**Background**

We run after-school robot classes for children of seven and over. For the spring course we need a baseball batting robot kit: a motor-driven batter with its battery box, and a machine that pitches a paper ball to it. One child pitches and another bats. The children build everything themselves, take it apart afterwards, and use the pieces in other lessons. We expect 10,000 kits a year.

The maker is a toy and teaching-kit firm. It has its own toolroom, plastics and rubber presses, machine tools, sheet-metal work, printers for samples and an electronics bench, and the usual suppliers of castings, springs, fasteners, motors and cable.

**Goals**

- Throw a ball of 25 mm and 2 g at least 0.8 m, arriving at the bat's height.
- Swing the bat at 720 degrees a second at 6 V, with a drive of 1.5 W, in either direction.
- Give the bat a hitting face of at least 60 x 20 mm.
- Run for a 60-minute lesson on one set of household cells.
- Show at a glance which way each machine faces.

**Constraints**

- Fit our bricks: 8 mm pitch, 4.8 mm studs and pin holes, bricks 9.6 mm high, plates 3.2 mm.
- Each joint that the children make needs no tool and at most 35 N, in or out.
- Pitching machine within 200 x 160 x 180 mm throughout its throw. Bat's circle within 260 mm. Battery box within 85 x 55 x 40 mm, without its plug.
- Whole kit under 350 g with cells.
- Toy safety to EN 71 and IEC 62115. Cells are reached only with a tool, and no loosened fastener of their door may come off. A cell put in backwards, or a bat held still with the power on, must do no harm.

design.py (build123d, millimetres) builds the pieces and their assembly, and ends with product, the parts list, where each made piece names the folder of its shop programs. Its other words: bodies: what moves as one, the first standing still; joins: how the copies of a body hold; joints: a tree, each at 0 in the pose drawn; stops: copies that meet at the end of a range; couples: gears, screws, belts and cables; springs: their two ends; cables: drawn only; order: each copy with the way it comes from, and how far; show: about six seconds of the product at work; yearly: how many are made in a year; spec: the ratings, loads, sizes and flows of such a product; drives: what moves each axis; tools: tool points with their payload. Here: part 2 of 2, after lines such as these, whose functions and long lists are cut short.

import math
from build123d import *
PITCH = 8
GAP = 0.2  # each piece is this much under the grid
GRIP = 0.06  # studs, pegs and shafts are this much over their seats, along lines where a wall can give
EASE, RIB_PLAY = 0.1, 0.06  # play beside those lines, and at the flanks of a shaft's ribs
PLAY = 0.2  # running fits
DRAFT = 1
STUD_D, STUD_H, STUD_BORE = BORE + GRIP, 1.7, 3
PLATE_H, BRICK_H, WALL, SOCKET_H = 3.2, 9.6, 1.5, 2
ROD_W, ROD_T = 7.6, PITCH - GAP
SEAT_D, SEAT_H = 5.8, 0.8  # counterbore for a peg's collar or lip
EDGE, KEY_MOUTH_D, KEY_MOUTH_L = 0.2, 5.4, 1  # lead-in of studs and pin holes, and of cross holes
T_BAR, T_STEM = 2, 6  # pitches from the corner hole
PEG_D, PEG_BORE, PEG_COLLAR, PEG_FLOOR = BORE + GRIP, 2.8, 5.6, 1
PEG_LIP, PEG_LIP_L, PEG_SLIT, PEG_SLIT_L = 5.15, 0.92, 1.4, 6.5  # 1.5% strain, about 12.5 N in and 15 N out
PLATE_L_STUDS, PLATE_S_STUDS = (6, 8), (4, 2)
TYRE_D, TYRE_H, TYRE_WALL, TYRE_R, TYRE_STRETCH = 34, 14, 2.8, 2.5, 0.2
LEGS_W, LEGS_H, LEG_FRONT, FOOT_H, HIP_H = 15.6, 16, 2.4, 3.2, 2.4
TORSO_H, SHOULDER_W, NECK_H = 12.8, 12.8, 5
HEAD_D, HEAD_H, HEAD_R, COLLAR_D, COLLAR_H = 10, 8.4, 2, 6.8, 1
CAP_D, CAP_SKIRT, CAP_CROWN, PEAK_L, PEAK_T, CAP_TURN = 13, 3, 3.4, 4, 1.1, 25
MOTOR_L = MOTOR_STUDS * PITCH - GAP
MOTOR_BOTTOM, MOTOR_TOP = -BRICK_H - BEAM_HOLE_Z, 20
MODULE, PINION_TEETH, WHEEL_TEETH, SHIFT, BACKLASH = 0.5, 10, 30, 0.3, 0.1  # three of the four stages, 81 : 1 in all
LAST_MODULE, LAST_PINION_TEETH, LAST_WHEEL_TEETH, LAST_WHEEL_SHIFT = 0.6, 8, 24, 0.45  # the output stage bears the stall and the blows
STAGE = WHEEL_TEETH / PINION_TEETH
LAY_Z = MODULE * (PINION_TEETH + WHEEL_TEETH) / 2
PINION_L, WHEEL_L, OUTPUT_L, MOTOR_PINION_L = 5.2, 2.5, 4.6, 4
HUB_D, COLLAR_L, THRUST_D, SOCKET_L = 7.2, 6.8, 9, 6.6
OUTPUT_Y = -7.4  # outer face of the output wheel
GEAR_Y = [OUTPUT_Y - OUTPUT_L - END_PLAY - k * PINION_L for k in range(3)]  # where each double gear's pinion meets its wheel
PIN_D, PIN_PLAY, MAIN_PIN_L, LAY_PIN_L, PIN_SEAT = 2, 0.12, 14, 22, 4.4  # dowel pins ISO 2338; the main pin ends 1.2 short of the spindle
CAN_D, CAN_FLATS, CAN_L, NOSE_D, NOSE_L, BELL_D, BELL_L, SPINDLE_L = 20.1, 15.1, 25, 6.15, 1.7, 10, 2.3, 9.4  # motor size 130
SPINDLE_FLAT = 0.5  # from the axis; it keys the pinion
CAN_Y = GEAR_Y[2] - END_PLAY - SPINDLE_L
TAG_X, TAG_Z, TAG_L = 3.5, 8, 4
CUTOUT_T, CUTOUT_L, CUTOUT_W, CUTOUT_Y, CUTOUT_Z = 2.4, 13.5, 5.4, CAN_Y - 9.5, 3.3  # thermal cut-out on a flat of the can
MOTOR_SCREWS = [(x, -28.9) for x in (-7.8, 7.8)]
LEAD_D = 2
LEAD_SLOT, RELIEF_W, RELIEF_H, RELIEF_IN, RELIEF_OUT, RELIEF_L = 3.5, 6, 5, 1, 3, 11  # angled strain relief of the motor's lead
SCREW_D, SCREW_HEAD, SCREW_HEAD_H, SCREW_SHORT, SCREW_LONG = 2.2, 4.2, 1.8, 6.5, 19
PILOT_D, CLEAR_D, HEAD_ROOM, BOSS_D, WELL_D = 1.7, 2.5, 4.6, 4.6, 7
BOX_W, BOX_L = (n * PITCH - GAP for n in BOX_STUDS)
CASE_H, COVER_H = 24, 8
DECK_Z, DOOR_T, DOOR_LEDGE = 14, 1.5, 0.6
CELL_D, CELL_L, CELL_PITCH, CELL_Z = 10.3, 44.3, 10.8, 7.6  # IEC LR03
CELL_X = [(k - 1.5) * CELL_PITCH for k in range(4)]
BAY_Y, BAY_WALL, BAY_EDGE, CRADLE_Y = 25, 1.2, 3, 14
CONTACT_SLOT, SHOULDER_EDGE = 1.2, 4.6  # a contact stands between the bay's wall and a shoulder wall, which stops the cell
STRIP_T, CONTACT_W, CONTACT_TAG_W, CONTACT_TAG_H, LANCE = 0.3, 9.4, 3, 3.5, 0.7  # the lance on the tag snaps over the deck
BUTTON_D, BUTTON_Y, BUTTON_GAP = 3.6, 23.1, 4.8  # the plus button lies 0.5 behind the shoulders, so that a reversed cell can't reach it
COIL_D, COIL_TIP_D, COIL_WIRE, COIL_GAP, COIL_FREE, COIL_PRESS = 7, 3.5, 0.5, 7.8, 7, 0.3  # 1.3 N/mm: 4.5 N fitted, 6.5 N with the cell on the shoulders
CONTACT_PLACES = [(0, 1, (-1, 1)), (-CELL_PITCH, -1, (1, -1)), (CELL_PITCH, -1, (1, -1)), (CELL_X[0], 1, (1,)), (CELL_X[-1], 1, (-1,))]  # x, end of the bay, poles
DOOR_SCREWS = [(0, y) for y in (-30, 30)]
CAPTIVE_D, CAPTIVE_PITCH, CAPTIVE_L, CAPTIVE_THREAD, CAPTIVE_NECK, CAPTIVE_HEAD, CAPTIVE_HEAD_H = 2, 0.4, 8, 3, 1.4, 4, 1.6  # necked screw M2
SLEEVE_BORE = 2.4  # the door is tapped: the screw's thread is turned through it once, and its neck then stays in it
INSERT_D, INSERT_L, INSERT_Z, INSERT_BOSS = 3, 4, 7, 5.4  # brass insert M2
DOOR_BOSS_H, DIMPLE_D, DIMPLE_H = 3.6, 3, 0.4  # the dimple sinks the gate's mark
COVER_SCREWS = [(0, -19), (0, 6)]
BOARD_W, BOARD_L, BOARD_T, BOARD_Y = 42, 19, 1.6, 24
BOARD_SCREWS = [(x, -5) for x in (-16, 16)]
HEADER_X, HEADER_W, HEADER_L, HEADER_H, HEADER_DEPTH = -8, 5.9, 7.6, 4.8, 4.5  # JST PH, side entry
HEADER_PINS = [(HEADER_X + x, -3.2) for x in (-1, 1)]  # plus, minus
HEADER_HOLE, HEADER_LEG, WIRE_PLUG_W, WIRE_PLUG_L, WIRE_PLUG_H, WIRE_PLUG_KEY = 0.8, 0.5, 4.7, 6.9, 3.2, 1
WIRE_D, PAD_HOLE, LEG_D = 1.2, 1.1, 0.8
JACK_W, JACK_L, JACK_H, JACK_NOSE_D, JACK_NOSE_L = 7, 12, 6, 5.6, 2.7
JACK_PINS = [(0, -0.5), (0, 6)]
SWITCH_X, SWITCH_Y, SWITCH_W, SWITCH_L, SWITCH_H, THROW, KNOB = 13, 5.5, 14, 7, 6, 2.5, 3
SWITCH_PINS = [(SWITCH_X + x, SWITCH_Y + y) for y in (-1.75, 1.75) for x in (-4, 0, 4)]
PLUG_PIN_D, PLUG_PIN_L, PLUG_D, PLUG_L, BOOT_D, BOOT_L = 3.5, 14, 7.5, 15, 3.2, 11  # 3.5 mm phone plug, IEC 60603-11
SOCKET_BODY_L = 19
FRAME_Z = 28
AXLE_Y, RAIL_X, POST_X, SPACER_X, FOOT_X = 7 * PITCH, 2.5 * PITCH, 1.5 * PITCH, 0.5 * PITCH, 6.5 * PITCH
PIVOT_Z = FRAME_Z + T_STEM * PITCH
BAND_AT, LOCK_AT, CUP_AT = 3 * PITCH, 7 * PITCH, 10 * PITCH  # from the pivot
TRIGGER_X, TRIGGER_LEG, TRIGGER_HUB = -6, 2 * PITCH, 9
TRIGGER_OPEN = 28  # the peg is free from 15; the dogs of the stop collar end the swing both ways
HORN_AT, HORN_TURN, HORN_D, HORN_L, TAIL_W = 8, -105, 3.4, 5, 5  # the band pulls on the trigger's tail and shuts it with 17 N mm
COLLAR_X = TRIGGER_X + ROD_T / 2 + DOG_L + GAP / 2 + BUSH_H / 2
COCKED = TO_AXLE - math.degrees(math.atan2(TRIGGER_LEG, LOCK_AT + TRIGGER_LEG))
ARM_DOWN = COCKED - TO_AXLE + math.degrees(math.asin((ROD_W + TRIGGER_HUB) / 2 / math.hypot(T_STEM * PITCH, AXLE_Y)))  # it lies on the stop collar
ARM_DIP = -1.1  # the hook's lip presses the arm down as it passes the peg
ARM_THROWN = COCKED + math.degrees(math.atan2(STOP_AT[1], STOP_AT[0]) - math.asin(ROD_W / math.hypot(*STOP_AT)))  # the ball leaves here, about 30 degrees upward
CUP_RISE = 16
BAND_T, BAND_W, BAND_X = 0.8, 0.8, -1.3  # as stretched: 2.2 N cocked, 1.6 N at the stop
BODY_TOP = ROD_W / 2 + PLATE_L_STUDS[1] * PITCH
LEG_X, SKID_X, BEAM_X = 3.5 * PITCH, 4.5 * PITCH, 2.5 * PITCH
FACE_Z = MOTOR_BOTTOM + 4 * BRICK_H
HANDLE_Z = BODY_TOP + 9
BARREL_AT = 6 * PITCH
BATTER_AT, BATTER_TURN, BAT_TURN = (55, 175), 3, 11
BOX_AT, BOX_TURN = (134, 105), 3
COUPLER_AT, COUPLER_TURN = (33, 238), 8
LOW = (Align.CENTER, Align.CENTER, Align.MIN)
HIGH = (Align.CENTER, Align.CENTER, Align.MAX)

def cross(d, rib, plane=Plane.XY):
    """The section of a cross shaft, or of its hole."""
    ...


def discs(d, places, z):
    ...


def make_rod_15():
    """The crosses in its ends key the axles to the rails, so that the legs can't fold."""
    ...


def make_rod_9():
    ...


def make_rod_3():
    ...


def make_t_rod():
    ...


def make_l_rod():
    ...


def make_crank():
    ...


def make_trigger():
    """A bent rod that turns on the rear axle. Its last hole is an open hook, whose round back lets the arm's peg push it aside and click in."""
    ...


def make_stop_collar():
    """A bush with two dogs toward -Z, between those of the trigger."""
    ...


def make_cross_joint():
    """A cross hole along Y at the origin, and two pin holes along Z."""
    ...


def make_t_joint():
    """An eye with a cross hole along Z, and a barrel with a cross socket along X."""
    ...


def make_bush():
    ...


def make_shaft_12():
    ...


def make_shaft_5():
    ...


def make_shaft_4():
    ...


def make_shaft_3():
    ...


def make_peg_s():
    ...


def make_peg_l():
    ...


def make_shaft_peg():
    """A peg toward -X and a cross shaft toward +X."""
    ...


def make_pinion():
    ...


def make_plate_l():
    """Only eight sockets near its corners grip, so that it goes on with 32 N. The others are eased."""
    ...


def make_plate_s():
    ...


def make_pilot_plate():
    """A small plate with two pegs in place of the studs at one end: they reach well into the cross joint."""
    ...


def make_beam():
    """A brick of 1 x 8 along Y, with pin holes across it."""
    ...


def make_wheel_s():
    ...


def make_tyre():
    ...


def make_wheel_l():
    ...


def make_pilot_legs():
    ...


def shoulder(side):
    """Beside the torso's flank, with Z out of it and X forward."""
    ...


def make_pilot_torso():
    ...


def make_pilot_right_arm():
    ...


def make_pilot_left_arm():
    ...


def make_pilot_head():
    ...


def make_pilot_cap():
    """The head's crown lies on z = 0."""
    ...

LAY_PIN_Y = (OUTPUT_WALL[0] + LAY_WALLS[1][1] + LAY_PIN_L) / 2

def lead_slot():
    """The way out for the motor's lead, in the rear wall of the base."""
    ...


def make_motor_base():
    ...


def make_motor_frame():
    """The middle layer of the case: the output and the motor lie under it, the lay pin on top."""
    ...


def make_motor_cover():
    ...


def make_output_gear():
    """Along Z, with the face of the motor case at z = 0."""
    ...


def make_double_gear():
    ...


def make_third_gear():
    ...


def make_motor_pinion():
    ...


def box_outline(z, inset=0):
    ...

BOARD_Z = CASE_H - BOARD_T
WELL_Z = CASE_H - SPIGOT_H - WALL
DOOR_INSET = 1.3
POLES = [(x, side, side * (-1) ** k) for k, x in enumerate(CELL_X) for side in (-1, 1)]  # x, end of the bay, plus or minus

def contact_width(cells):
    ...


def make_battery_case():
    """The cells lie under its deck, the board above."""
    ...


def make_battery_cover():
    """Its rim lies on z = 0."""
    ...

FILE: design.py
def make_battery_door():
    with BuildPart() as part:
        extrude(box_outline(0, DOOR_INSET + PLAY), DOOR_T)
        with BuildSketch(Plane.XY.offset(DOOR_T)):
            with Locations((0, -CRADLE_Y), (0, CRADLE_Y)):
                Rectangle(4 * CELL_PITCH - 1, 1.2)
        extrude(amount=CELL_Z - CELL_D / 2 - 0.15 - DOOR_T)
        extrude(discs(WELL_D - 0.2, DOOR_SCREWS, DOOR_T), DOOR_BOSS_H - DOOR_T)
        extrude(discs(BOSS_D + GAP, DOOR_SCREWS, DOOR_BOSS_H), INSERT_Z - DOOR_BOSS_H, taper=DRAFT)  # the undone thread draws back into this sleeve
        extrude(discs(HEAD_ROOM, DOOR_SCREWS, 0), DOOR_BOSS_H - WALL, mode=Mode.SUBTRACT)
        extrude(discs(SLEEVE_BORE, DOOR_SCREWS, INSERT_Z), DOOR_BOSS_H - INSERT_Z, taper=DRAFT, mode=Mode.SUBTRACT)
        extrude(discs(CAPTIVE_D, DOOR_SCREWS, 0), DOOR_BOSS_H, mode=Mode.SUBTRACT)
        extrude(discs(DIMPLE_D, [(0, 0)], 0), DIMPLE_H, taper=30, mode=Mode.SUBTRACT)
    return part.part


def make_switch_board():
    with BuildPart() as part:
        with BuildSketch():
            Rectangle(BOARD_W, BOARD_L)
            with Locations(*BOARD_SCREWS):
                Circle(CLEAR_D / 2, mode=Mode.SUBTRACT)
            with Locations(*JACK_PINS, *SWITCH_PINS):
                Circle(PAD_HOLE / 2, mode=Mode.SUBTRACT)
            with Locations(*HEADER_PINS):
                Circle(HEADER_HOLE / 2, mode=Mode.SUBTRACT)
        extrude(amount=BOARD_T)
    return part.part


# ================================================================ bought parts
def screw(length):
    with BuildPart() as part:
        with BuildSketch(Plane.XZ):
            Polygon((0, -length), (0.2, -length), (SCREW_D / 2, SCREW_HEAD_H - length), (SCREW_D / 2, 0), (SCREW_HEAD / 2, 0), (SCREW_HEAD / 2, 1.05), (1.4, SCREW_HEAD_H), (0, SCREW_HEAD_H), align=None)
        revolve(axis=Axis.Z)
        extrude(cross(2.2, 0.5, Plane.XY.offset(SCREW_HEAD_H)), -1, mode=Mode.SUBTRACT)
    return part.part


def make_short_screw():
    return screw(SCREW_SHORT)


def make_long_screw():
    return screw(SCREW_LONG)


def make_door_screw():
    with BuildPart() as part:
        with BuildSketch(Plane.XZ):
            tip, neck = -CAPTIVE_L, CAPTIVE_THREAD - CAPTIVE_L
            Polygon((0, tip), (CAPTIVE_D / 2 - EDGE, tip), (CAPTIVE_D / 2, tip + EDGE), (CAPTIVE_D / 2, neck), (CAPTIVE_NECK / 2, neck), (CAPTIVE_NECK / 2, 0),
                    (CAPTIVE_HEAD / 2, 0), (CAPTIVE_HEAD / 2, 0.7), (1.2, CAPTIVE_HEAD_H), (0, CAPTIVE_HEAD_H), align=None)
        revolve(axis=Axis.Z)
        extrude(cross(2, 0.5, Plane.XY.offset(CAPTIVE_HEAD_H)), -1, mode=Mode.SUBTRACT)
    return part.part


def make_insert():
    with BuildPart() as part:
        Cylinder(INSERT_D / 2, INSERT_L, align=HIGH)
        Hole(CAPTIVE_D / 2)
    return part.part


def dowel(length):
    with BuildPart() as part:
        Cylinder(PIN_D / 2, length, align=LOW)
        chamfer(part.edges().filter_by(GeomType.CIRCLE), 0.2)
    return part.part


def make_main_pin():
    return dowel(MAIN_PIN_L)


def make_lay_pin():
    return dowel(LAY_PIN_L)


def make_motor_can():
    """Along Z, with its front face on z = 0 and its tags toward -Y."""
    with BuildPart() as part:
        with BuildSketch():
            Circle(CAN_D / 2)
            Rectangle(CAN_FLATS, CAN_D, mode=Mode.INTERSECT)
        extrude(amount=-CAN_L)
        Cylinder(NOSE_D / 2, NOSE_L, align=LOW)
        with Locations((0, 0, -CAN_L)):
            Cylinder(BELL_D / 2, BELL_L, align=HIGH)
        with Locations((-TAG_X, -TAG_Z, -CAN_L), (TAG_X, -TAG_Z, -CAN_L)):
            Box(0.4, 1.6, TAG_L, align=HIGH)
        with Locations((0, 0, NOSE_L)):
            Cylinder(PIN_D / 2 + 0.03, CAN_L + NOSE_L, align=HIGH, mode=Mode.SUBTRACT)
    return part.part


def make_motor_rotor():
    with BuildPart() as part:
        with Locations((0, 0, SPINDLE_L)):
            Cylinder(PIN_D / 2, SPINDLE_L + CAN_L - 0.1, align=HIGH)
        chamfer(part.edges().filter_by(GeomType.CIRCLE), 0.2)
        with Locations((SPINDLE_FLAT, 0, SPINDLE_L)):
            Box(PIN_D, PIN_D, MOTOR_PINION_L, align=(Align.MIN, Align.CENTER, Align.MAX), mode=Mode.SUBTRACT)
    return part.part


RELIEF_Y = -MOTOR_L - RELIEF_OUT / 2


def make_lead_relief():
    """Moulded on the motor's lead: its neck lies in the slot of the base, and the frame shuts it in."""
    with BuildPart() as part:
        extrude(lead_slot(), WALL + 0.1)
        with Locations((0, WALL + 0.1 + RELIEF_IN / 2 - MOTOR_L, 0)):
            Box(RELIEF_W, RELIEF_IN, RELIEF_H, align=HIGH)
        with Locations((0, RELIEF_Y, 0)):
            Box(RELIEF_W, RELIEF_OUT, RELIEF_H, align=HIGH)
            Cone(LEAD_D / 2 + 0.2, RELIEF_OUT / 2 - 0.05, RELIEF_L, align=HIGH)
    return part.part


def make_capacitor():
    """A ceramic capacitor with its leads along X, between the motor's tags."""
    with BuildPart() as part:
        Cylinder(1.1, 3.6, rotation=(0, 90, 0))
        fillet(part.edges().filter_by(GeomType.CIRCLE), 0.7)
        Cylinder(0.25, 2 * TAG_X - 0.4, rotation=(0, 90, 0))
    return part.part


CUTOUT_X = -(CAN_FLATS + CUTOUT_T) / 2


def make_cut_out():
    with BuildPart() as part:
        Box(CUTOUT_T, CUTOUT_L, CUTOUT_W)
        fillet(part.edges().filter_by(Axis.Y), 0.4)
    return part.part


def contact(poles):
    face, top = BAY_Y - STRIP_T, DECK_Z + WALL
    width, cell_end = contact_width(len(poles)), BUTTON_Y - CELL_L
    with BuildPart() as part:
        with Locations((0, BAY_Y, DECK_Z)):
            Box(width, STRIP_T, DECK_Z - BAY_EDGE - 0.5, align=(Align.CENTER, Align.MAX, Align.MAX))
            Box(CONTACT_TAG_W, STRIP_T, WALL + CONTACT_TAG_H, align=(Align.CENTER, Align.MAX, Align.MIN))
        with Locations(*[(side * (width - STRIP_T) / 2, face, DECK_Z) for side in (-1, 1)]):  # its bent edges fill the slot
            Box(STRIP_T, CONTACT_SLOT - STRIP_T - EASE, DECK_Z - SHOULDER_EDGE, align=(Align.CENTER, Align.MAX, Align.MAX))
        with BuildSketch(Plane.YZ):  # the lance
            Polygon((face, top + 2.5), (BAY_Y + LANCE - STRIP_T, top + 0.05), (BAY_Y + LANCE, top + 0.05), (BAY_Y, top + 2.5), align=None)
        extrude(amount=CONTACT_TAG_W / 4, both=True)
        for k, pole in enumerate(poles):
            x = (k - (len(poles) - 1) / 2) * CELL_PITCH
            tip = BUTTON_Y if pole > 0 else -cell_end - COIL_PRESS
            root, crown, wall = (BUTTON_D / 2, BUTTON_D / 3, STRIP_T) if pole > 0 else (COIL_D / 2, COIL_TIP_D / 2, COIL_WIRE)
            with BuildSketch(Plane.XY.offset(CELL_Z)):
                with Locations((x, 0)):
                    Polygon((root, face), (crown, tip), (0, tip), (0, tip + wall), (crown - wall / 2, tip + wall), (root - wall, face), align=None)
            revolve(axis=Axis((x, 0, CELL_Z), (0, 1, 0)))
    return part.part


def make_middle_contact():
    return contact(CONTACT_PLACES[0][2])


def make_bridge_contact():
    return contact(CONTACT_PLACES[1][2])


def make_plus_contact():
    return contact((1,))


def make_minus_contact():
    return contact((-1,))


def make_cell():
    with BuildPart() as part:
        Cylinder(CELL_D / 2, CELL_L - 1.2, align=LOW)
        chamfer(part.edges().filter_by(GeomType.CIRCLE), 0.4)
        Cylinder(1.85, CELL_L, align=LOW)
    return part.part


def make_jack():
    """In the board's frame, standing on z = 0."""
    mouth = Plane((0, BOARD_L / 2 + JACK_NOSE_L, JACK_H / 2), z_dir=(0, -1, 0))
    with BuildPart() as part:
        with Locations((0, (BOARD_L - JACK_L) / 2)):
            Box(JACK_W, JACK_L, JACK_H, align=LOW)
        with Locations(mouth):
            Cylinder(JACK_NOSE_D / 2, JACK_NOSE_L, align=LOW)
            Cylinder(PLUG_PIN_D / 2, PLUG_PIN_L + 0.1, align=LOW, mode=Mode.SUBTRACT)
        extrude(discs(LEG_D, JACK_PINS, 0), -3)
    return part.part


def wire_plug_section(play):
    """In the board's frame, at the floor of the header. The key lets the plug in one way only."""
    with BuildSketch(Plane.XZ.offset(BOARD_L / 2 - HEADER_DEPTH)) as sketch:
        with Locations((HEADER_X, HEADER_H / 2)):
            Rectangle(WIRE_PLUG_W + play, WIRE_PLUG_H + play)
            Rectangle(WIRE_PLUG_KEY + play, HEADER_H / 2, align=(Align.CENTER, Align.MIN))
    return sketch.sketch


def make_header():
    with BuildPart() as part:
        with Locations((HEADER_X, (HEADER_L - BOARD_L) / 2)):
            Box(HEADER_W, HEADER_L, HEADER_H, align=LOW)
        extrude(wire_plug_section(-0.02), HEADER_DEPTH, mode=Mode.SUBTRACT)
        extrude(discs(HEADER_LEG, HEADER_PINS, 0), -3)
    return part.part


def make_wire_plug():
    with BuildPart() as part:
        extrude(wire_plug_section(0), WIRE_PLUG_L)
    return part.part


def make_switch_body():
    with BuildPart() as part:
        with Locations((SWITCH_X, SWITCH_Y)):
            Box(SWITCH_W, SWITCH_L, SWITCH_H, align=LOW)
        with Locations((SWITCH_X, SWITCH_Y, SWITCH_H / 2)):
            Box(2 * KNOB + 2 * THROW, KNOB + 0.1, KNOB + 1.1, mode=Mode.SUBTRACT)
            Box(KNOB + 2 * THROW + 0.2, SWITCH_L, KNOB + 0.1, align=(Align.CENTER, Align.MIN, Align.CENTER), mode=Mode.SUBTRACT)
        extrude(discs(LEG_D, SWITCH_PINS, 0), -3)
    return part.part


def make_switch_slider():
    with BuildPart() as part:
        with Locations((SWITCH_X, SWITCH_Y, SWITCH_H / 2)):
            Box(2 * KNOB, KNOB, KNOB + 1)
            Box(KNOB, BOX_L / 2 + 2.5 - BOARD_Y - SWITCH_Y, KNOB, align=(Align.CENTER, Align.MIN, Align.CENTER))
    return part.part


def moulded_end(length):
    """Half the section of a plug's or socket's grip and boot, along +Z."""
    with BuildSketch(Plane.XZ) as sketch:
        Polygon((0, 0), (PLUG_D / 2 - 0.5, 0), (PLUG_D / 2, 0.5), (PLUG_D / 2, length - 3), (PLUG_D / 2 - 1, length), (BOOT_D / 2, length + BOOT_L), (0, length + BOOT_L), align=None)
    return sketch.sketch


def make_plug():
    with BuildPart() as part:
        Cylinder(PLUG_PIN_D / 2, PLUG_PIN_L, align=HIGH)
        chamfer(part.edges().group_by(Axis.Z)[0], 1)
        revolve(moulded_end(PLUG_L), Axis.Z)
    return part.part


def make_line_socket():
    with BuildPart() as part:
        revolve(moulded_end(SOCKET_BODY_L), Axis.Z)
        Cylinder(PLUG_PIN_D / 2, PLUG_PIN_L + 0.1, align=LOW, mode=Mode.SUBTRACT)
    return part.part


def loop(wheels):
    """A closed path in the YZ plane round (centre, radius) in turn: clockwise, or the other way for a negative radius."""
    runs = []
    for (a, ra), (b, rb) in zip(wheels, wheels[1:] + wheels[:1]):
        way = Vector(b) - Vector(a)
        normal = way.normalized().rotate(Axis.Z, math.degrees(math.acos((ra - rb) / way.length)))
        runs.append((Vector(a) + normal * ra, Vector(b) + normal * rb))
    with BuildSketch(Plane.YZ) as sketch:
        with BuildLine():
            for (start, end), (onward, _) in zip(runs, runs[1:] + runs[:1]):
                Line(start, end)
                TangentArc(end, onward, tangent=end - start)
        make_face()
    return sketch.sketch


BAND_PIN = (BAND_AT * math.cos(math.radians(COCKED)), PIVOT_Z + BAND_AT * math.sin(math.radians(COCKED)))
BAND_HORN = (HORN_AT * math.cos(math.radians(COCKED + HORN_TURN)) - AXLE_Y, FRAME_Z + HORN_AT * math.sin(math.radians(COCKED + HORN_TURN)))


def make_rubber_band():
    """Both strands run from the arm's pin, round the nose of the spacers and under them, to the horn on the trigger's tail."""
    nose = (0, FRAME_Z)
    on_pin, on_horn, on_rod = PEG_D / 2, HORN_D / 2, ROD_W / 2 + BAND_T
    inside = [(BAND_PIN, on_pin), (nose, on_rod + 0.1), (BAND_HORN, on_horn), (nose, -on_rod)]
    with BuildPart() as part:
        extrude(loop([(centre, r + BAND_T) for centre, r in inside]), BAND_W / 2, both=True)
        extrude(loop(inside), BAND_W, both=True, mode=Mode.SUBTRACT)
    return part.part


# ================================================================ frames of the assembly
def frame(origin, x, z):
    return Location(Plane(origin, x_dir=x, z_dir=z))


X, Y, Z = Vector(1, 0, 0), Vector(0, 1, 0), Vector(0, 0, 1)
ALONG_Z = Rot(0, -90, 0)  # turns a shaft or peg from X to Z
ALONG_X = Rot(0, 90, 0)  # turns a bush from Z to X
ON_EDGE = frame((0, 0, 0), Y, X)  # a rod along Y with its holes along X
TO_OUTPUT = Rot(-90, 0, 0)  # turns a gear from Z to the motor's Y

BATTER = Pos(*BATTER_AT) * Rot(0, 0, BATTER_TURN)
BRICKS = BATTER * Pos(0, 0, BODY_TOP - PLATE_L_STUDS[1] * PITCH / 2) * Rot(90, 0, 0)  # the studs point at the pitcher
MOTOR = BRICKS * Pos(0, MOTOR_L / 2, 0)
BAT = BATTER * Pos(0, 0, HANDLE_Z) * Rot(0, 0, 180 + BAT_TURN)
BOX = Pos(*BOX_AT) * Rot(0, 0, BOX_TURN)
BOARD = BOX * Pos(0, BOARD_Y, CASE_H)
CONTACT_FRAMES = [BOX * Pos(x, 0) * Rot(0, 0, 90 - side * 90) for x, side, _ in CONTACT_PLACES]
BOX_PLUG = BOARD * Pos(0, BOARD_L / 2 + JACK_NOSE_L, JACK_H / 2) * Rot(-90, 0, 0)
COUPLER = Pos(*COUPLER_AT, PLUG_D / 2) * Rot(0, 0, COUPLER_TURN) * ALONG_X
ARM = Pos(0, 0, PIVOT_Z) * Rot(COCKED, 0, 0)
TRIGGER = Pos(TRIGGER_X, -AXLE_Y, FRAME_Z) * Rot(COCKED, 0, 0)
PILOT_PLATE = Pos(0, AXLE_Y + 1.5 * PITCH, FRAME_Z - ROD_T / 2 - PLATE_H)
PILOT = PILOT_PLATE * Pos(0, -PITCH / 2, PLATE_H)
TORSO = PILOT * Pos(0, 0, LEGS_H)
FEET = [(x, y) for y in (AXLE_Y, -AXLE_Y) for x in (-FOOT_X, FOOT_X)]
EYES = [BRICKS * Pos(x, 3 * PITCH, FACE_Z + PLATE_H) for x in (-PITCH, PITCH)]
EYE_PEG_Z = PITCH - GAP / 2 - PEG_LIP_L + SEAT_H + EDGE - GRIP / 2 - 2 * PLATE_H  # its lip closes behind the second plate


def gear_turns():
    """The angle of each gear from the output to the motor's pinion, so that each tooth stands in a gap."""
    turns, toward = [BAT_TURN], -90
    for count in (LAST_PINION_TEETH, *[PINION_TEETH] * 3):
        turns.append(toward + 180 + 180 / count - (turns[-1] - toward) * STAGE)
        toward = -toward
    return turns


TURNS = gear_turns()
GEARS = [MOTOR * Pos(0, y, z) * TO_OUTPUT * Rot(0, 0, turn) for y, z, turn in zip(GEAR_Y, (LAY_Z, 0, LAY_Z), TURNS[1:])]
OUTPUT = MOTOR * TO_OUTPUT * Rot(0, 0, TURNS[0])
CAN = MOTOR * Pos(0, CAN_Y, 0) * TO_OUTPUT

if __name__ == "__main__":
    rod_15, rod_9, t_rod, cross_joint, t_joint = make_rod_15(), make_rod_9(), make_t_rod(), make_cross_joint(), make_t_joint()
    shaft_12, shaft_4, shaft_3, bush = make_shaft_12(), make_shaft_4(), make_shaft_3(), make_bush()
    peg_s, peg_l, shaft_peg, pinion = make_peg_s(), make_peg_l(), make_shaft_peg(), make_pinion()
    plate_l, plate_s, beam, wheel_s, tyre = make_plate_l(), make_plate_s(), make_beam(), make_wheel_s(), make_tyre()
    double_gear, short_screw, long_screw, plug = make_double_gear(), make_short_screw(), make_long_screw(), make_plug()
    cell, bridge_contact, door_screw, insert = make_cell(), make_bridge_contact(), make_door_screw(), make_insert()
    assembly = Compound(children=[
        # the batter's body and legs
        *[BRICKS * Pos(0, 0, z) * plate_l for z in (MOTOR_BOTTOM - PLATE_H, FACE_Z)],  # Plate L
        *[BRICKS * Pos(x, 0, MOTOR_BOTTOM + k * BRICK_H) * beam for k in range(4) for x in (-BEAM_X, BEAM_X)],  # Beam
        *[BRICKS * Pos(0, y, MOTOR_TOP) * plate_s for y in (3 * PITCH, -3 * PITCH)],  # Plate S
        *[eye * Pos(0, 0, EYE_PEG_Z) * ALONG_Z * shaft_peg for eye in EYES],  # Eye peg
        *[eye * Pos(0, 0, STUD_H + ROD_T / 2) * pinion for eye in EYES],  # Pinion
        *[BATTER * Pos(x, 0, ROD_W / 2) * ON_EDGE * t_rod for x in (-LEG_X, LEG_X)],  # T rod
        *[BATTER * Pos(x, -4 * PITCH, ROD_W / 2) * ON_EDGE * rod_9 for x in (-SKID_X, SKID_X)],  # Rod 9
        *[BATTER * Pos(side * 3 * PITCH, 0, ROD_W / 2 + k * PITCH) * peg_s for side in (-1, 1) for k in (2, 5)],  # Peg S
        *[BATTER * Pos(side * 4 * PITCH, k * PITCH, ROD_W / 2) * peg_s for side in (-1, 1) for k in (-T_BAR, T_BAR)],  # Peg S
        # the gear motor
        MOTOR * make_motor_base(),  # Motor base-1
        MOTOR * make_motor_frame(),  # Motor frame-1
        MOTOR * make_motor_cover(),  # Motor cover-1
        *[MOTOR * Pos(x, y, LAY_Z + WALL) * long_screw for x, y in MOTOR_SCREWS],  # Motor screw
        CAN * make_motor_can(),  # Motor can-1
        CAN * Rot(0, 0, TURNS[4]) * make_motor_rotor(),  # Motor rotor-1
        MOTOR * make_lead_relief(),  # Lead relief-1
        CAN * Pos(0, -TAG_Z, -CAN_L - TAG_L + 1) * make_capacitor(),  # Capacitor-1
        MOTOR * Pos(CUTOUT_X, CUTOUT_Y, CUTOUT_Z) * make_cut_out(),  # Thermal cut-out-1
        CAN * Pos(0, 0, SPINDLE_L) * Rot(0, 0, TURNS[4]) * make_motor_pinion(),  # Motor pinion-1
        GEARS[0] * make_third_gear(),  # Third gear-1
        *[place * double_gear for place in GEARS[1:]],  # Double gear
        MOTOR * Pos(0, LAY_PIN_Y - LAY_PIN_L, LAY_Z) * TO_OUTPUT * make_lay_pin(),  # Lay pin-1
        OUTPUT * make_output_gear(),  # Output gear-1
        OUTPUT * Pos(0, 0, OUTPUT_Y - OUTPUT_L + PIN_SEAT - MAIN_PIN_L) * make_main_pin(),  # Main pin-1
        # the bat
        OUTPUT * Pos(0, 0, (4 * PITCH - GAP) / 2 - SOCKET_L) * ALONG_Z * shaft_4,  # Shaft 4-1
        BAT * rod_15,  # Rod 15-1
        BAT * Pos(0, 0, PITCH) * make_crank(),  # Crank-1
        *[BAT * Pos(BARREL_AT, 0, k * PITCH) * rod_9 for k in (1, -1)],  # Rod 9
        *[BAT * Pos(k * PITCH, 0, PITCH / 2) * ALONG_Z * peg_s for k in (1, 2)],  # Peg S
        *[BAT * Pos(BARREL_AT + k * PITCH, 0, 0) * ALONG_Z * shaft_3 for k in (0, 8)],  # Barrel shaft
        # the battery box and its cable
        BOX * make_battery_case(),  # Battery case-1
        BOX * Pos(0, 0, CASE_H) * make_battery_cover(),  # Battery cover-1
        BOX * make_battery_door(),  # Battery door-1
        BOARD * Pos(0, 0, -BOARD_T) * make_switch_board(),  # Switch board-1
        BOARD * make_jack(),  # Jack-1
        BOARD * make_header(),  # Battery socket-1
        BOARD * make_wire_plug(),  # Battery plug-1
        BOARD * make_switch_body(),  # Switch body-1
        BOARD * make_switch_slider(),  # Switch slider-1
        *[BOARD * Pos(x, y) * short_screw for x, y in BOARD_SCREWS],  # Box screw
        *[BOX * Pos(x, y, WELL_Z) * Rot(180, 0, 0) * short_screw for x, y in COVER_SCREWS],  # Box screw
        *[BOX * Pos(x, y, INSERT_Z) * Rot(180, 0, 0) * insert for x, y in DOOR_SCREWS],  # Insert
        *[BOX * Pos(x, y, DOOR_BOSS_H - WALL) * Rot(180, 0, 0) * door_screw for x, y in DOOR_SCREWS],  # Door screw
        CONTACT_FRAMES[0] * make_middle_contact(),  # Middle contact-1
        *[place * bridge_contact for place in CONTACT_FRAMES[1:3]],  # Bridge contact
        CONTACT_FRAMES[3] * make_plus_contact(),  # Plus contact-1
        CONTACT_FRAMES[4] * make_minus_contact(),  # Minus contact-1
        *[BOX * Pos(x, 0, CELL_Z) * Rot(-90 * side, 0, 0) * Pos(0, 0, BUTTON_Y - CELL_L) * cell for x, side, pole in POLES if pole > 0],  # Cell
        *[place * plug for place in (BOX_PLUG, COUPLER * Rot(180, 0, 0))],  # Plug
        COUPLER * make_line_socket(),  # Line socket-1
        # the pitching machine's frame
        *[Pos(x, -AXLE_Y, FRAME_Z) * ON_EDGE * rod_15 for x in (-RAIL_X, RAIL_X)],  # Rod 15
        *[Pos(x, 0, FRAME_Z) * ON_EDGE * t_rod for x in (-POST_X, POST_X)],  # T rod
        Pos(-SPACER_X, -2 * PITCH, FRAME_Z) * ON_EDGE * make_rod_3(),  # Rod 3-1
        Pos(SPACER_X, -2 * PITCH, FRAME_Z) * ON_EDGE * make_l_rod(),  # L rod-1
        Pos(0, -PITCH, FRAME_Z) * peg_s,  # Peg S
        *[Pos(side * 2 * PITCH, y, FRAME_Z) * Rot(0, 0, 90 + side * 90) * peg_l for side in (-1, 1) for y in (0, -2 * PITCH)],  # Peg L
        *[Pos(0, y, FRAME_Z) * shaft_12 for y in (AXLE_Y, -AXLE_Y)],  # Shaft 12
        *[Pos(side * (RAIL_X + 0.75 * PITCH), y, FRAME_Z) * ALONG_X * bush for y in (AXLE_Y, -AXLE_Y) for side in (-1, 1)],  # Bush
        *[Pos(x, y, FRAME_Z) * Rot(0, 0, 180 * (x > 0)) * t_joint for x, y in FEET],  # T joint
        *[Pos(x, y, FRAME_Z - 1.5 * PITCH + GAP) * ALONG_Z * shaft_4 for x, y in FEET],  # Shaft 4
        *[Pos(x, y, TYRE_H / 2) * wheel_s for x, y in FEET],  # Wheel S
        *[Pos(x, y, TYRE_H / 2) * tyre for x, y in FEET],  # Tyre
        Pos(0, 0, PIVOT_Z) * make_shaft_5(),  # Shaft 5-1
        *[Pos(k * PITCH, 0, PIVOT_Z) * ALONG_X * bush for k in (-2.25, -0.75, -0.25, 2.25)],  # Bush
        Pos(RAIL_X - 0.75 * PITCH, AXLE_Y, FRAME_Z) * ALONG_X * bush,  # Bush-9
        # the pilot
        frame((-POST_X, AXLE_Y, FRAME_Z), Y, Z) * cross_joint,  # Cross joint-1
        PILOT_PLATE * make_pilot_plate(),  # Pilot plate-1
        PILOT * make_pilot_legs(),  # Pilot legs-1
        TORSO * make_pilot_torso(),  # Pilot torso-1
        TORSO * Location(shoulder(1)) * make_pilot_right_arm(),  # Pilot right arm-1
        TORSO * Location(shoulder(-1)) * make_pilot_left_arm(),  # Pilot left arm-1
        TORSO * Pos(0, 0, TORSO_H) * make_pilot_head(),  # Pilot head-1
        TORSO * Pos(0, 0, TORSO_H + COLLAR_H + HEAD_H) * Rot(0, 0, CAP_TURN) * make_pilot_cap(),  # Pilot cap-1
        # the throwing arm, its band and its trigger
        ARM * Pos(SPACER_X, -CUP_AT, 0) * ON_EDGE * rod_15,  # Rod 15-4
        ARM * Pos(-SPACER_X, -CUP_AT, 0) * ON_EDGE * cross_joint,  # Cross joint-2
        *[ARM * Pos(0, k * PITCH - CUP_AT, 0) * peg_s for k in (1, 2)],  # Peg S
        ARM * Pos(-SPACER_X, -CUP_AT, PITCH + GAP) * ALONG_Z * shaft_3,  # Shaft 3-1
        ARM * Pos(-SPACER_X, -CUP_AT, CUP_RISE) * make_wheel_l(),  # Wheel L-1
        *[ARM * Pos(0, y, 0) * peg_s for y in (BAND_AT, -LOCK_AT)],  # Peg S
        Pos(BAND_X, 0, 0) * make_rubber_band(),  # Rubber band-1
        Pos(0.75 * PITCH - RAIL_X, -AXLE_Y, FRAME_Z) * ALONG_X * bush,  # Trigger bush-1
        TRIGGER * ON_EDGE * make_trigger(),  # Trigger-1
        Pos(COLLAR_X, -AXLE_Y, FRAME_Z) * ON_EDGE * make_stop_collar(),  # Stop collar-1
    ])


# ================================================================ the product
def way(place, direction):
    """A direction of a frame, in the product's axes."""
    return [round(v, 6) for v in (place * Pos(direction)).position - place.position]


def spot(place, *point):
    return [round(v, 3) for v in (place * Pos(*point)).position]


def copies(name, *numbers):
    return [f"{name}-{n}" for n in numbers]


def moulded(folder, colour, material="ABS"):
    return {"folder": folder, "material": material, "finish": f"{colour} plastic"}


def battery_contact(kind, grams):
    coil = f", spring {COIL_FREE} long when free" if "spring" in kind else ""
    return {"bought": f"snap-in AAA battery contact, {kind}{coil}, nickel plated", "material": "spring steel", "finish": "nickel", "flexible": True, "grams": grams}


RED, YELLOW, BLACK, GREY, DARK_GREY, FLESH, ACETAL = "#c4201e", "#e6b412", "#141416", "#8c908a", "#4e5358", "#e0a888", "acetal (POM)"
MOTOR_NAME = "brushed DC motor, size 130, 6 V 1.5 W, 12000 rpm, flatted shaft"
SWITCH_NAME = "slide switch DPDT on-off-on with detents, right angle, 6 V 1 A"

PIECES = {
    "Rod 15": moulded("rod_15", RED), "Rod 9": moulded("rod_9", RED), "Rod 3": moulded("rod_3", RED),
    "T rod": moulded("t_rod", RED), "L rod": moulded("l_rod", RED), "Crank": moulded("crank", RED),
    "Cross joint": moulded("cross_joint", RED), "T joint": moulded("t_joint", RED), "Bush": moulded("bush", GREY),
    "Trigger": moulded("trigger", RED), "Trigger bush": moulded("bush", YELLOW), "Stop collar": moulded("stop_collar", RED),
    "Shaft 12": moulded("shaft_12", YELLOW, ACETAL), "Shaft 5": moulded("shaft_5", BLACK, ACETAL),
    "Shaft 4": moulded("shaft_4", YELLOW, ACETAL), "Shaft 3": moulded("shaft_3", YELLOW, ACETAL), "Barrel shaft": moulded("shaft_3", BLACK, ACETAL),
    "Peg S": moulded("peg_s", BLACK, ACETAL), "Peg L": moulded("peg_l", BLACK, ACETAL),
    "Eye peg": moulded("shaft_peg", YELLOW, ACETAL), "Pinion": moulded("pinion", YELLOW, ACETAL),
    "Plate L": moulded("plate_l", DARK_GREY), "Plate S": moulded("plate_s", GREY), "Pilot plate": moulded("pilot_plate", GREY), "Beam": moulded("beam", BLACK),
    "Wheel S": moulded("wheel_s", YELLOW), "Wheel L": moulded("wheel_l", YELLOW),
    "Tyre": {"folder": "tyre", "material": "rubber NR", "finish": "black rubber"},
    "Pilot legs": moulded("pilot_legs", YELLOW), "Pilot torso": moulded("pilot_torso", DARK_GREY), "Pilot head": moulded("pilot_head", FLESH),
    "Pilot right arm": moulded("pilot_right_arm", YELLOW), "Pilot left arm": moulded("pilot_left_arm", YELLOW), "Pilot cap": moulded("pilot_cap", YELLOW),
    "Motor base": moulded("motor_base", GREY), "Motor frame": moulded("motor_frame", GREY), "Motor cover": moulded("motor_cover", GREY),
    "Output gear": moulded("output_gear", "white", ACETAL), "Third gear": moulded("third_gear", GREY, ACETAL),
    "Double gear": moulded("double_gear", "white", ACETAL), "Motor pinion": moulded("motor_pinion", "white", ACETAL),
    "Battery case": moulded("battery_case", BLACK), "Battery cover": moulded("battery_cover", "#6c716c"), "Battery door": moulded("battery_door", BLACK),
    "Switch board": {"folder": "switch_board", "material": "FR4", "finish": "green plastic"},
    "Motor can": {"bought": MOTOR_NAME, "material": "steel DC01", "finish": "zinc steel", "grams": 16},
    "Motor rotor": {"bought": MOTOR_NAME, "material": "steel C45", "finish": "steel", "grams": 0.9},
    "Capacitor": {"bought": "ceramic suppression capacitor 100 nF 50 V, axial", "finish": "#c88a3c plastic", "grams": 0.1},
    "Thermal cut-out": {"bought": "bimetal thermal cut-out for small motors, opens at 65 C, 2 A, insulated, with leads", "finish": "white plastic", "grams": 0.5},
    "Lead relief": {"bought": "angled strain relief, moulded on the motor's lead", "material": "TPE", "finish": "black rubber", "grams": 0.2},
    "Main pin": {"bought": f"ISO2338 {PIN_D}x{MAIN_PIN_L}"}, "Lay pin": {"bought": f"ISO2338 {PIN_D}x{LAY_PIN_L}"},
    "Motor screw": {"bought": f"TAPPING {SCREW_D}x{SCREW_LONG}"}, "Box screw": {"bought": f"TAPPING {SCREW_D}x{SCREW_SHORT}"},
    "Cell": {"bought": "CELL AAA", "grams": 11.5},
    "Middle contact": battery_contact("spring and button, left hand", 0.7), "Bridge contact": battery_contact("spring and button, right hand", 0.7),
    "Plus contact": battery_contact("button", 0.3), "Minus contact": battery_contact("spring", 0.4),
    "Insert": {"bought": f"INSERT M{CAPTIVE_D}x{INSERT_L}"},
    "Door screw": {"bought": f"captive pan head screw M{CAPTIVE_D} x {CAPTIVE_L} with a neck, cross recess", "material": "cold-heading steel C10C", "finish": "zinc steel", "grams": 0.25,
                   "threads": [{"male": True, "d": CAPTIVE_D, "pitch": CAPTIVE_PITCH, "from": [0, 0, CAPTIVE_THREAD - CAPTIVE_L], "to": [0, 0, -CAPTIVE_L]}]},
    "Battery socket": {"bought": "JST PH header S2B-PH-K, two poles, 2 A", "finish": "white plastic", "grams": 0.2},
    "Battery plug": {"bought": "JST PH plug PHR-2, keyed, on 80 mm wires, 2 A", "finish": "white plastic", "grams": 0.1},
    "Switch body": {"bought": SWITCH_NAME, "finish": "zinc steel", "grams": 1.2},
    "Switch slider": {"bought": SWITCH_NAME, "finish": "black plastic", "grams": 0.2},
    "Jack": {"bought": "3.5 mm two-pole jack socket for boards, 1 A", "finish": "black plastic", "grams": 1},
    "Plug": {"bought": "3.5 mm two-pole plug, moulded on its lead, 1 A", "finish": "black plastic", "grams": 3},
    "Line socket": {"bought": "3.5 mm two-pole line socket, moulded on its lead, 1 A", "finish": "black plastic", "grams": 3},
    "Rubber band": {"bought": "rubber band no. 16, 60 x 1.1 x 1.1", "material": "rubber NR", "finish": "#c8a078 rubber", "grams": 0.2},
}

RAILS, POSTS, SPACERS, AXLES = copies("Rod 15", 2, 3), copies("T rod", 3, 4), ["Rod 3-1", "L rod-1"], copies("Shaft 12", 1, 2)
HANDLE, THROWER, LATCH_PEG = "Rod 15-1", "Rod 15-4", "Peg S-15"

BAT_COPIES = [HANDLE, "Crank-1", "Shaft 4-1", *copies("Rod 9", 3, 4), *copies("Peg S", 9, 10), *copies("Barrel shaft", 1, 2)]
ARM_COPIES = [THROWER, "Cross joint-2", "Shaft 3-1", "Wheel L-1", *copies("Peg S", 12, 13, 14, 15)]

# Each peg, with the pieces that it snaps into.
PEGS = {
    **{f"Peg S-{n}": ["Beam-3", "T rod-1"] for n in (1, 2)}, **{f"Peg S-{n}": ["Beam-4", "T rod-2"] for n in (3, 4)},
    **{f"Peg S-{n}": ["T rod-1", "Rod 9-1"] for n in (5, 6)}, **{f"Peg S-{n}": ["T rod-2", "Rod 9-2"] for n in (7, 8)},
    **{f"Peg S-{n}": [HANDLE, "Crank-1"] for n in (9, 10)}, "Peg S-11": SPACERS,
    **{f"Peg S-{n}": [THROWER, "Cross joint-2"] for n in (12, 13)}, "Peg S-14": [THROWER], LATCH_PEG: [THROWER],
    **{f"Peg L-{1 + 2 * side + n}": [RAILS[side], SPACERS[side]] for side in (0, 1) for n in (0, 1)},
    **{f"Eye peg-{n}": ["Plate S-1"] for n in (1, 2)},
}
# Each piece, with the pieces that grip it by its studs, ribs or seat. The kit's grips take 4 to 15 N each;
# they need moulds that hold studs, ribs and seats to 0.02, closer than general moulding.
GRIPS = {
    "Plate L-1": ["Beam-1", "Beam-2", "Motor base-1"], **{f"Beam-{n}": [f"Beam-{n + 2}"] for n in range(1, 7)},
    "Motor cover-1": copies("Plate S", 1, 2), **{name: ["Plate L-2"] for name in copies("Beam", 7, 8) + copies("Plate S", 1, 2)},
    **{f"Eye peg-{n}": ["Plate L-2", f"Pinion-{n}"] for n in (1, 2)},
    "Barrel shaft-1": copies("Rod 9", 3, 4), "Barrel shaft-2": [HANDLE, *copies("Rod 9", 3, 4)], POSTS[0]: copies("Peg L", 1, 2), POSTS[1]: copies("Peg L", 3, 4),
    "Main pin-1": ["Output gear-1"], "Motor rotor-1": ["Motor pinion-1"], "Shaft 4-1": ["Output gear-1", HANDLE, "Crank-1"],
    AXLES[0]: [*RAILS, *copies("Bush", 1, 2, 9), *copies("T joint", 1, 2), "Cross joint-1"],
    AXLES[1]: [*RAILS, *copies("Bush", 3, 4), *copies("T joint", 3, 4), "Trigger bush-1", "Stop collar-1"],
    **{f"Shaft 4-{n + 1}": [f"T joint-{n}", f"Wheel S-{n}"] for n in range(1, 5)}, **{f"Wheel S-{n}": [f"Tyre-{n}"] for n in range(1, 5)},
    "Shaft 5-1": copies("Bush", 5, 6, 7, 8), "Shaft 3-1": ["Cross joint-2", "Wheel L-1"],
    "Pilot plate-1": ["Cross joint-1", "Pilot legs-1"], "Pilot legs-1": ["Pilot torso-1"],
    "Pilot torso-1": ["Pilot head-1", "Pilot right arm-1", "Pilot left arm-1"], "Pilot head-1": ["Pilot cap-1"],
    "Battery case-1": copies("Insert", 1, 2),
    "Plug-1": ["Jack-1"], "Plug-2": ["Line socket-1"], "Battery plug-1": ["Battery socket-1"],  # held by the contact springs in the sockets, not by interference
}
CONTACTS = ["Middle contact-1", *copies("Bridge contact", 1, 2), "Plus contact-1", "Minus contact-1"]


def put(names, place, direction, travel):
    return {"put": [names] if isinstance(names, str) else names, "from": way(place, direction), "travel": travel}


def group(name, first, *steps):
    return {"group": name, "steps": [{"put": [first] if isinstance(first, str) else first}, *steps]}


WORLD = Location()
ORDER = [
    group("output", "Output gear-1", put("Main pin-1", MOTOR, -Y, 10), put("Double gear-1", MOTOR, -Y, 15)),
    group("motor", ["Motor can-1", "Motor rotor-1"], put("Motor pinion-1", MOTOR, Y, 10), put("Capacitor-1", MOTOR, -Y, 10), put("Thermal cut-out-1", MOTOR, -X, 10)),
    group("lay shaft", "Lay pin-1", put("Third gear-1", MOTOR, Y, 20), put("Double gear-2", MOTOR, -Y, 20)),
    group("gear motor", "Motor base-1", put("@motor", MOTOR, Z, 25), put("Lead relief-1", MOTOR, Z, 15), put("@output", MOTOR, Z, 25), put("Motor frame-1", MOTOR, Z, 25),
          put("@lay shaft", MOTOR, Z, 20), put("Motor cover-1", MOTOR, Z, 20), put(copies("Motor screw", 1, 2), MOTOR, Z, 35)),
    group("bat", "Rod 9-4", put(copies("Barrel shaft", 1, 2), BAT, Z, 15), put(HANDLE, BAT, Z, 20), put("Rod 9-3", BAT, Z, 15),
          put(copies("Peg S", 9, 10), BAT, Z, 15), put("Crank-1", BAT, Z, 15), put("Shaft 4-1", BAT, Z, 35)),
    group("batter", "Plate L-1", put("@gear motor", BRICKS, Z, 10), *[put(copies("Beam", n, n + 1), BRICKS, Z, 45) for n in (1, 3, 5, 7)],
          put(copies("Plate S", 1, 2), BRICKS, Z, 10), put("Plate L-2", BRICKS, Z, 10),
          put(copies("Eye peg", 1, 2), BRICKS, Z, 15), put(copies("Pinion", 1, 2), BRICKS, Z, 15),
          put(copies("Peg S", 1, 2), BATTER, -X, 15), put("T rod-1", BATTER, -X, 15), put(copies("Peg S", 5, 6), BATTER, -X, 15), put("Rod 9-1", BATTER, -X, 15),
          put(copies("Peg S", 3, 4), BATTER, X, 15), put("T rod-2", BATTER, X, 15), put(copies("Peg S", 7, 8), BATTER, X, 15), put("Rod 9-2", BATTER, X, 15),
          put("@bat", BATTER, Z, 20)),
    group("switch", "Switch board-1", put("Jack-1", BOX, Z, 10), put("Battery socket-1", BOX, Z, 10), put(["Switch body-1", "Switch slider-1"], BOX, Z, 10)),
    group("door", "Battery door-1", put(copies("Door screw", 1, 2), BOX, -Z, 15)),
    # The battery plug's wires are soldered to the two tags that stand out of the open deck, before the board goes in.
    group("battery box", "Battery case-1", put(copies("Insert", 1, 2), BOX, -Z, 15), put(CONTACTS, BOX, -Z, 20), put("@switch", BOX, Z, 15), put(copies("Box screw", 1, 2), BOX, Z, 15),
          put("Battery plug-1", BOX, -Y, 6), put("Battery cover-1", BOX, Z, 15), put(copies("Box screw", 3, 4), BOX, -Z, 35), put(copies("Cell", 1, 2, 3, 4), BOX, -Z, 20),
          put("@door", BOX, -Z, 15), put("Plug-1", BOX, Y, 20)),
    # The motor's lead comes with its plug and relief moulded on, and is soldered to the motor and its cut-out before they go in.
    group("coupling", "Line socket-1", put("Plug-2", COUPLER, -Z, 20)),
    *[group(f"foot {n}", f"Wheel S-{n}", put(f"Tyre-{n}", WORLD, Z, 20), put(f"Shaft 4-{n + 1}", WORLD, Z, 20), put(f"T joint-{n}", WORLD, Z, 15)) for n in range(1, 5)],
    group("arm", THROWER, put(copies("Peg S", 12, 13, 14, 15), WORLD, -X, 15), put("Cross joint-2", WORLD, -X, 15), put("Shaft 3-1", ARM, Z, 15), put("Wheel L-1", ARM, Z, 20)),
    group("pilot", "Pilot legs-1", put("Pilot torso-1", WORLD, Z, 10), put("Pilot right arm-1", Location(shoulder(1)), Z, 10), put("Pilot left arm-1", Location(shoulder(-1)), Z, 10),
          put("Pilot head-1", WORLD, Z, 10), put("Pilot cap-1", WORLD, Z, 10)),
    group("platform", "Pilot plate-1", put("Cross joint-1", WORLD, Z, 10), put("@pilot", WORLD, Z, 10)),
    # The pitcher is stacked from its left rail: each shaft stops on its first bush, and each piece slides on until it meets the one before.
    *[group(name, shaft_name, put(bush_name, WORLD, -X, 30)) for name, shaft_name, bush_name in (("front axle", AXLES[0], "Bush-1"), ("rear axle", AXLES[1], "Bush-3"), ("pivot", "Shaft 5-1", "Bush-5"))],
    group("pitcher", RAILS[0], put("@front axle", WORLD, -X, 80), put("@rear axle", WORLD, -X, 80), put(copies("Peg L", 1, 2), WORLD, X, 15), put(POSTS[0], WORLD, X, 20),
          put("@pivot", WORLD, -X, 45), put("Bush-6", WORLD, X, 35), put("Bush-7", WORLD, X, 30),
          put(SPACERS[0], WORLD, X, 15), put("Peg S-11", WORLD, X, 15), put(SPACERS[1], WORLD, X, 15),
          put("@platform", WORLD, X, 70), put("Bush-9", WORLD, X, 40),
          put("Trigger bush-1", WORLD, X, 70), put("Trigger-1", WORLD, X, 65), put("Stop collar-1", WORLD, X, 55), put("@arm", WORLD, X, 45),
          {"put": ["Rubber band-1"], "in_place": "threaded"},
          put(POSTS[1], WORLD, X, 15), put("Bush-8", WORLD, X, 10), put(copies("Peg L", 3, 4), WORLD, X, 25), put(RAILS[1], WORLD, X, 40),
          put(copies("Bush", 2, 4), WORLD, X, 30), *[put(f"@foot {n}", WORLD, X * (-1) ** n, 15) for n in range(1, 5)]),
    {"put": ["@batter"]}, put("@battery box", WORLD, Z, 40), put("@coupling", WORLD, Z, 15), put("@pitcher", WORLD, Z, 100),
]


def cable(d, colour, *stations):
    return {"d": d, "finish": colour, "through": [["ground", spot(place, *point), way(place, Vector(heading).normalized())] for place, point, heading in stations]}


TAG_Y = CAN_Y - CAN_L - TAG_L
BOOT_END = PLUG_L + BOOT_L
FLOOR = LEAD_D / 2
RELIEF_ROOT = WALL + 0.1 + RELIEF_IN / 2 - MOTOR_L
CUTOUT_END = CUTOUT_Y - CUTOUT_L / 2
CONTACT_TAG = (BAY_Y - STRIP_T, DECK_Z + WALL + CONTACT_TAG_H - 0.8)
WIRE_PLUG_END = BOARD_Y - BOARD_L / 2 + HEADER_DEPTH - WIRE_PLUG_L
# One rail of 6 V from four AAA cells in series: 0.3 A at the rated torque, 0.6 to 0.8 A stalled.
# Cells > plus and minus contacts > red and black wires > battery plug > J1 of the switch board > resettable fuse 0.35 A > reversing switch
# > jack J2 > plug > extension lead > line socket > plug > motor lead > strain relief > thermal cut-out > the motor's tags, bridged by the capacitor.
# The fuse guards the cells against a short. The cut-out guards a stalled motor at any cell voltage: it opens with the can at 65 C,
# 20 C under what the case bears, and the rated torque warms the can to 47 C only.
CABLES = [
    *[cable(WIRE_D, colour, (BOX, (x, *CONTACT_TAG), (px - x, -3, 0)), (BOX, *bend), (BOX, (px, WIRE_PLUG_END - 1, CONTACT_TAG[1]), -Y),
            (BOX, (px, WIRE_PLUG_END - 5.5, BOARD_Z), Z), (BOX, (px, WIRE_PLUG_END, CASE_H + HEADER_H / 2), Y))
      for colour, x, (px, _), bend in zip(("red plastic", "black plastic"), (CELL_X[0], CELL_X[-1]), HEADER_PINS,
                                          (((-10, 19, CONTACT_TAG[1]), (0.3, -1, 0)), ((0, 20, CONTACT_TAG[1]), (-1, -0.4, 0))))],
    cable(0.8, "red plastic", (MOTOR, (-0.9, RELIEF_ROOT, 0), (-0.5, 0.3, 1)), (MOTOR, (-6, TAG_Y + 0.6, 2), (-1, 0.4, 0)), (MOTOR, (CUTOUT_X, TAG_Y + 6, 2), Y), (MOTOR, (CUTOUT_X, CUTOUT_END, 2), Y)),
    cable(0.8, "red plastic", (MOTOR, (CUTOUT_X, CUTOUT_END, 4.6), -Y), (MOTOR, (CUTOUT_X + 0.4, TAG_Y + 5, 6), (0.2, -1, 0.3)), (MOTOR, (-TAG_X - 0.2, TAG_Y + 2, TAG_Z), X)),
    cable(0.8, "black plastic", (MOTOR, (TAG_X, TAG_Y + 0.5, TAG_Z - 0.8), -Z), (MOTOR, (0.9, RELIEF_ROOT, 0), -Z)),
    cable(LEAD_D, "black rubber", (MOTOR, (0, RELIEF_Y, -RELIEF_L), -Z), (BATTER, (-1, 20, FLOOR), (-0.3, 1, 0)),
          (WORLD, (42, 203, FLOOR), (-1, 1, 0)), (WORLD, (30, 224, FLOOR), (-1, 0.3, 0)), (WORLD, (-4, 222, FLOOR), -X),
          (WORLD, (-15, 228, FLOOR + 1), Y), (COUPLER, (0, 0, -BOOT_END), Z)),
    cable(LEAD_D, "black rubber", (COUPLER, (0, 0, SOCKET_BODY_L + BOOT_L), Z), (WORLD, (95, 228, 6), (1, -0.8, 0.2)),
          (WORLD, (126, 188, 24), (0.5, -1, 0.3)), (BOX_PLUG, (0, 0, BOOT_END), -Z)),
]


def hinge(name, place, axis=Z, **more):
    return {"name": name, "type": "hinge", "on": "ground", "moves": name, "at": spot(place, 0, 0, 0), "axis": way(place, axis), **more}


GEAR_TRAIN = [("bat", "Output gear-1"), ("third gear", "Third gear-1"), ("second gear", "Double gear-1"), ("first gear", "Double gear-2"), ("rotor", "Motor pinion-1")]

product = {
    "name": "Baseball batting robot kit",
    "yearly": 10000,
    "pieces": PIECES,
    "bodies": {
        "ground": ["Plate L-1"],
        "bat": ["Output gear-1", "Main pin-1", *BAT_COPIES],
        **{name: [gear] for name, gear in GEAR_TRAIN[1:4]},
        "rotor": ["Motor rotor-1", "Motor pinion-1"],
        "switch": ["Switch slider-1"],
        "arm": ARM_COPIES,
        "trigger": ["Trigger-1"],
    },
    "joins": [
        *[[peg_name, rod_name, "snap"] for peg_name, rods in PEGS.items() for rod_name in rods],
        *[[held, holder, "press"] for held, holders in GRIPS.items() for holder in holders],
        *[[name, "Battery case-1", "snap"] for name in CONTACTS],
        *[[name, "Switch board-1", "solder"] for name in ("Jack-1", "Switch body-1", "Battery socket-1")],
        ["Capacitor-1", "Motor can-1", "solder"], ["Thermal cut-out-1", "Motor can-1", "glue"],  # heat-conducting silicone
    ],
    "joints": [
        hinge("bat", OUTPUT), *[hinge(name, place) for (name, _), place in zip(GEAR_TRAIN[1:4], GEARS)], hinge("rotor", CAN),
        {"name": "switch", "type": "slide", "on": "ground", "moves": "switch", "at": spot(BOARD, SWITCH_X, SWITCH_Y, SWITCH_H / 2), "axis": way(BOX, X), "range": [-THROW, THROW]},
        # Pressed down, the arm clicks under the hook by itself; a finger pushes the hook forward to fire.
        hinge("trigger", TRIGGER, -X, range=[0, TRIGGER_OPEN], after={"arm": ARM_DIP}),
        hinge("arm", ARM, -X, range=[ARM_DOWN, ARM_THROWN], after={"trigger": TRIGGER_OPEN}, holds_by=["Trigger-1", LATCH_PEG]),
    ],
    "stops": [
        *[{"joint": "trigger", "at": end, "between": ["Trigger-1", "Stop collar-1"]} for end in (0, TRIGGER_OPEN)],
        {"joint": "arm", "at": ARM_DOWN, "between": [THROWER, "Stop collar-1"]},
        {"joint": "arm", "at": ARM_THROWN, "between": [THROWER, SPACERS[1]]},
    ],
    "couples": [{"follows": name, "drive": driver, "ratio": -STAGE, "between": [pinion_name, wheel_name]} for (driver, wheel_name), (name, pinion_name) in zip(GEAR_TRAIN, GEAR_TRAIN[1:])],
    "springs": [{"copy": "Rubber band-1", "from": ["ground", [BAND_X, ROD_W / 2, FRAME_Z]], "to": ["arm", [BAND_X, *BAND_PIN]]},
                {"copy": "Rubber band-1", "from": ["ground", [BAND_X, 0, FRAME_Z - ROD_W / 2]], "to": ["trigger", [BAND_X, *BAND_HORN]]}],
    # 4.5 mN m/A through 81 : 1 at 66%; the cells, fuse and leads limit the stall.
    "drives": [{"joint": "bat", "by": ["Motor can-1", "Motor rotor-1"], "rated": 0.05, "peak": 0.16, "speed": 720, "brake": False}],
    # The tip of the bat; the payload is the paper ball that it strikes, and nothing is carried
    "tools": [{"on": "Rod 9-3", "at": spot(BAT, BARREL_AT + 8 * PITCH, 0, PITCH), "payload_kg": 0.002}],
    "cables": CABLES,
    "order": ORDER,
    "show": [
        {"move": {"switch": THROW}, "seconds": 0.3},
        {"move": {"bat": -60}, "seconds": 0.3},
        {"move": {"switch": 0}, "seconds": 0.3},
        {"move": {"arm": ARM_DIP}, "seconds": 0.2},
        {"move": {"trigger": TRIGGER_OPEN}, "seconds": 0.4},
        {"move": {"arm": ARM_THROWN}, "seconds": 0.4},
        {"move": {"switch": -THROW, "trigger": 0}, "seconds": 0.3},
        {"move": {"bat": 1080}, "seconds": 2, "steady": True},
        {"move": {"switch": 0}, "seconds": 0.3},
        {"move": {"arm": ARM_DIP, "trigger": TRIGGER_OPEN}, "seconds": 1},
        {"move": {"trigger": 0}, "seconds": 0.2},
        {"move": {"arm": 0}, "seconds": 0.2},
    ],
    "spec": {"grams": 280, "volts": 6, "watts": 1.5, "use": "toy"},
}
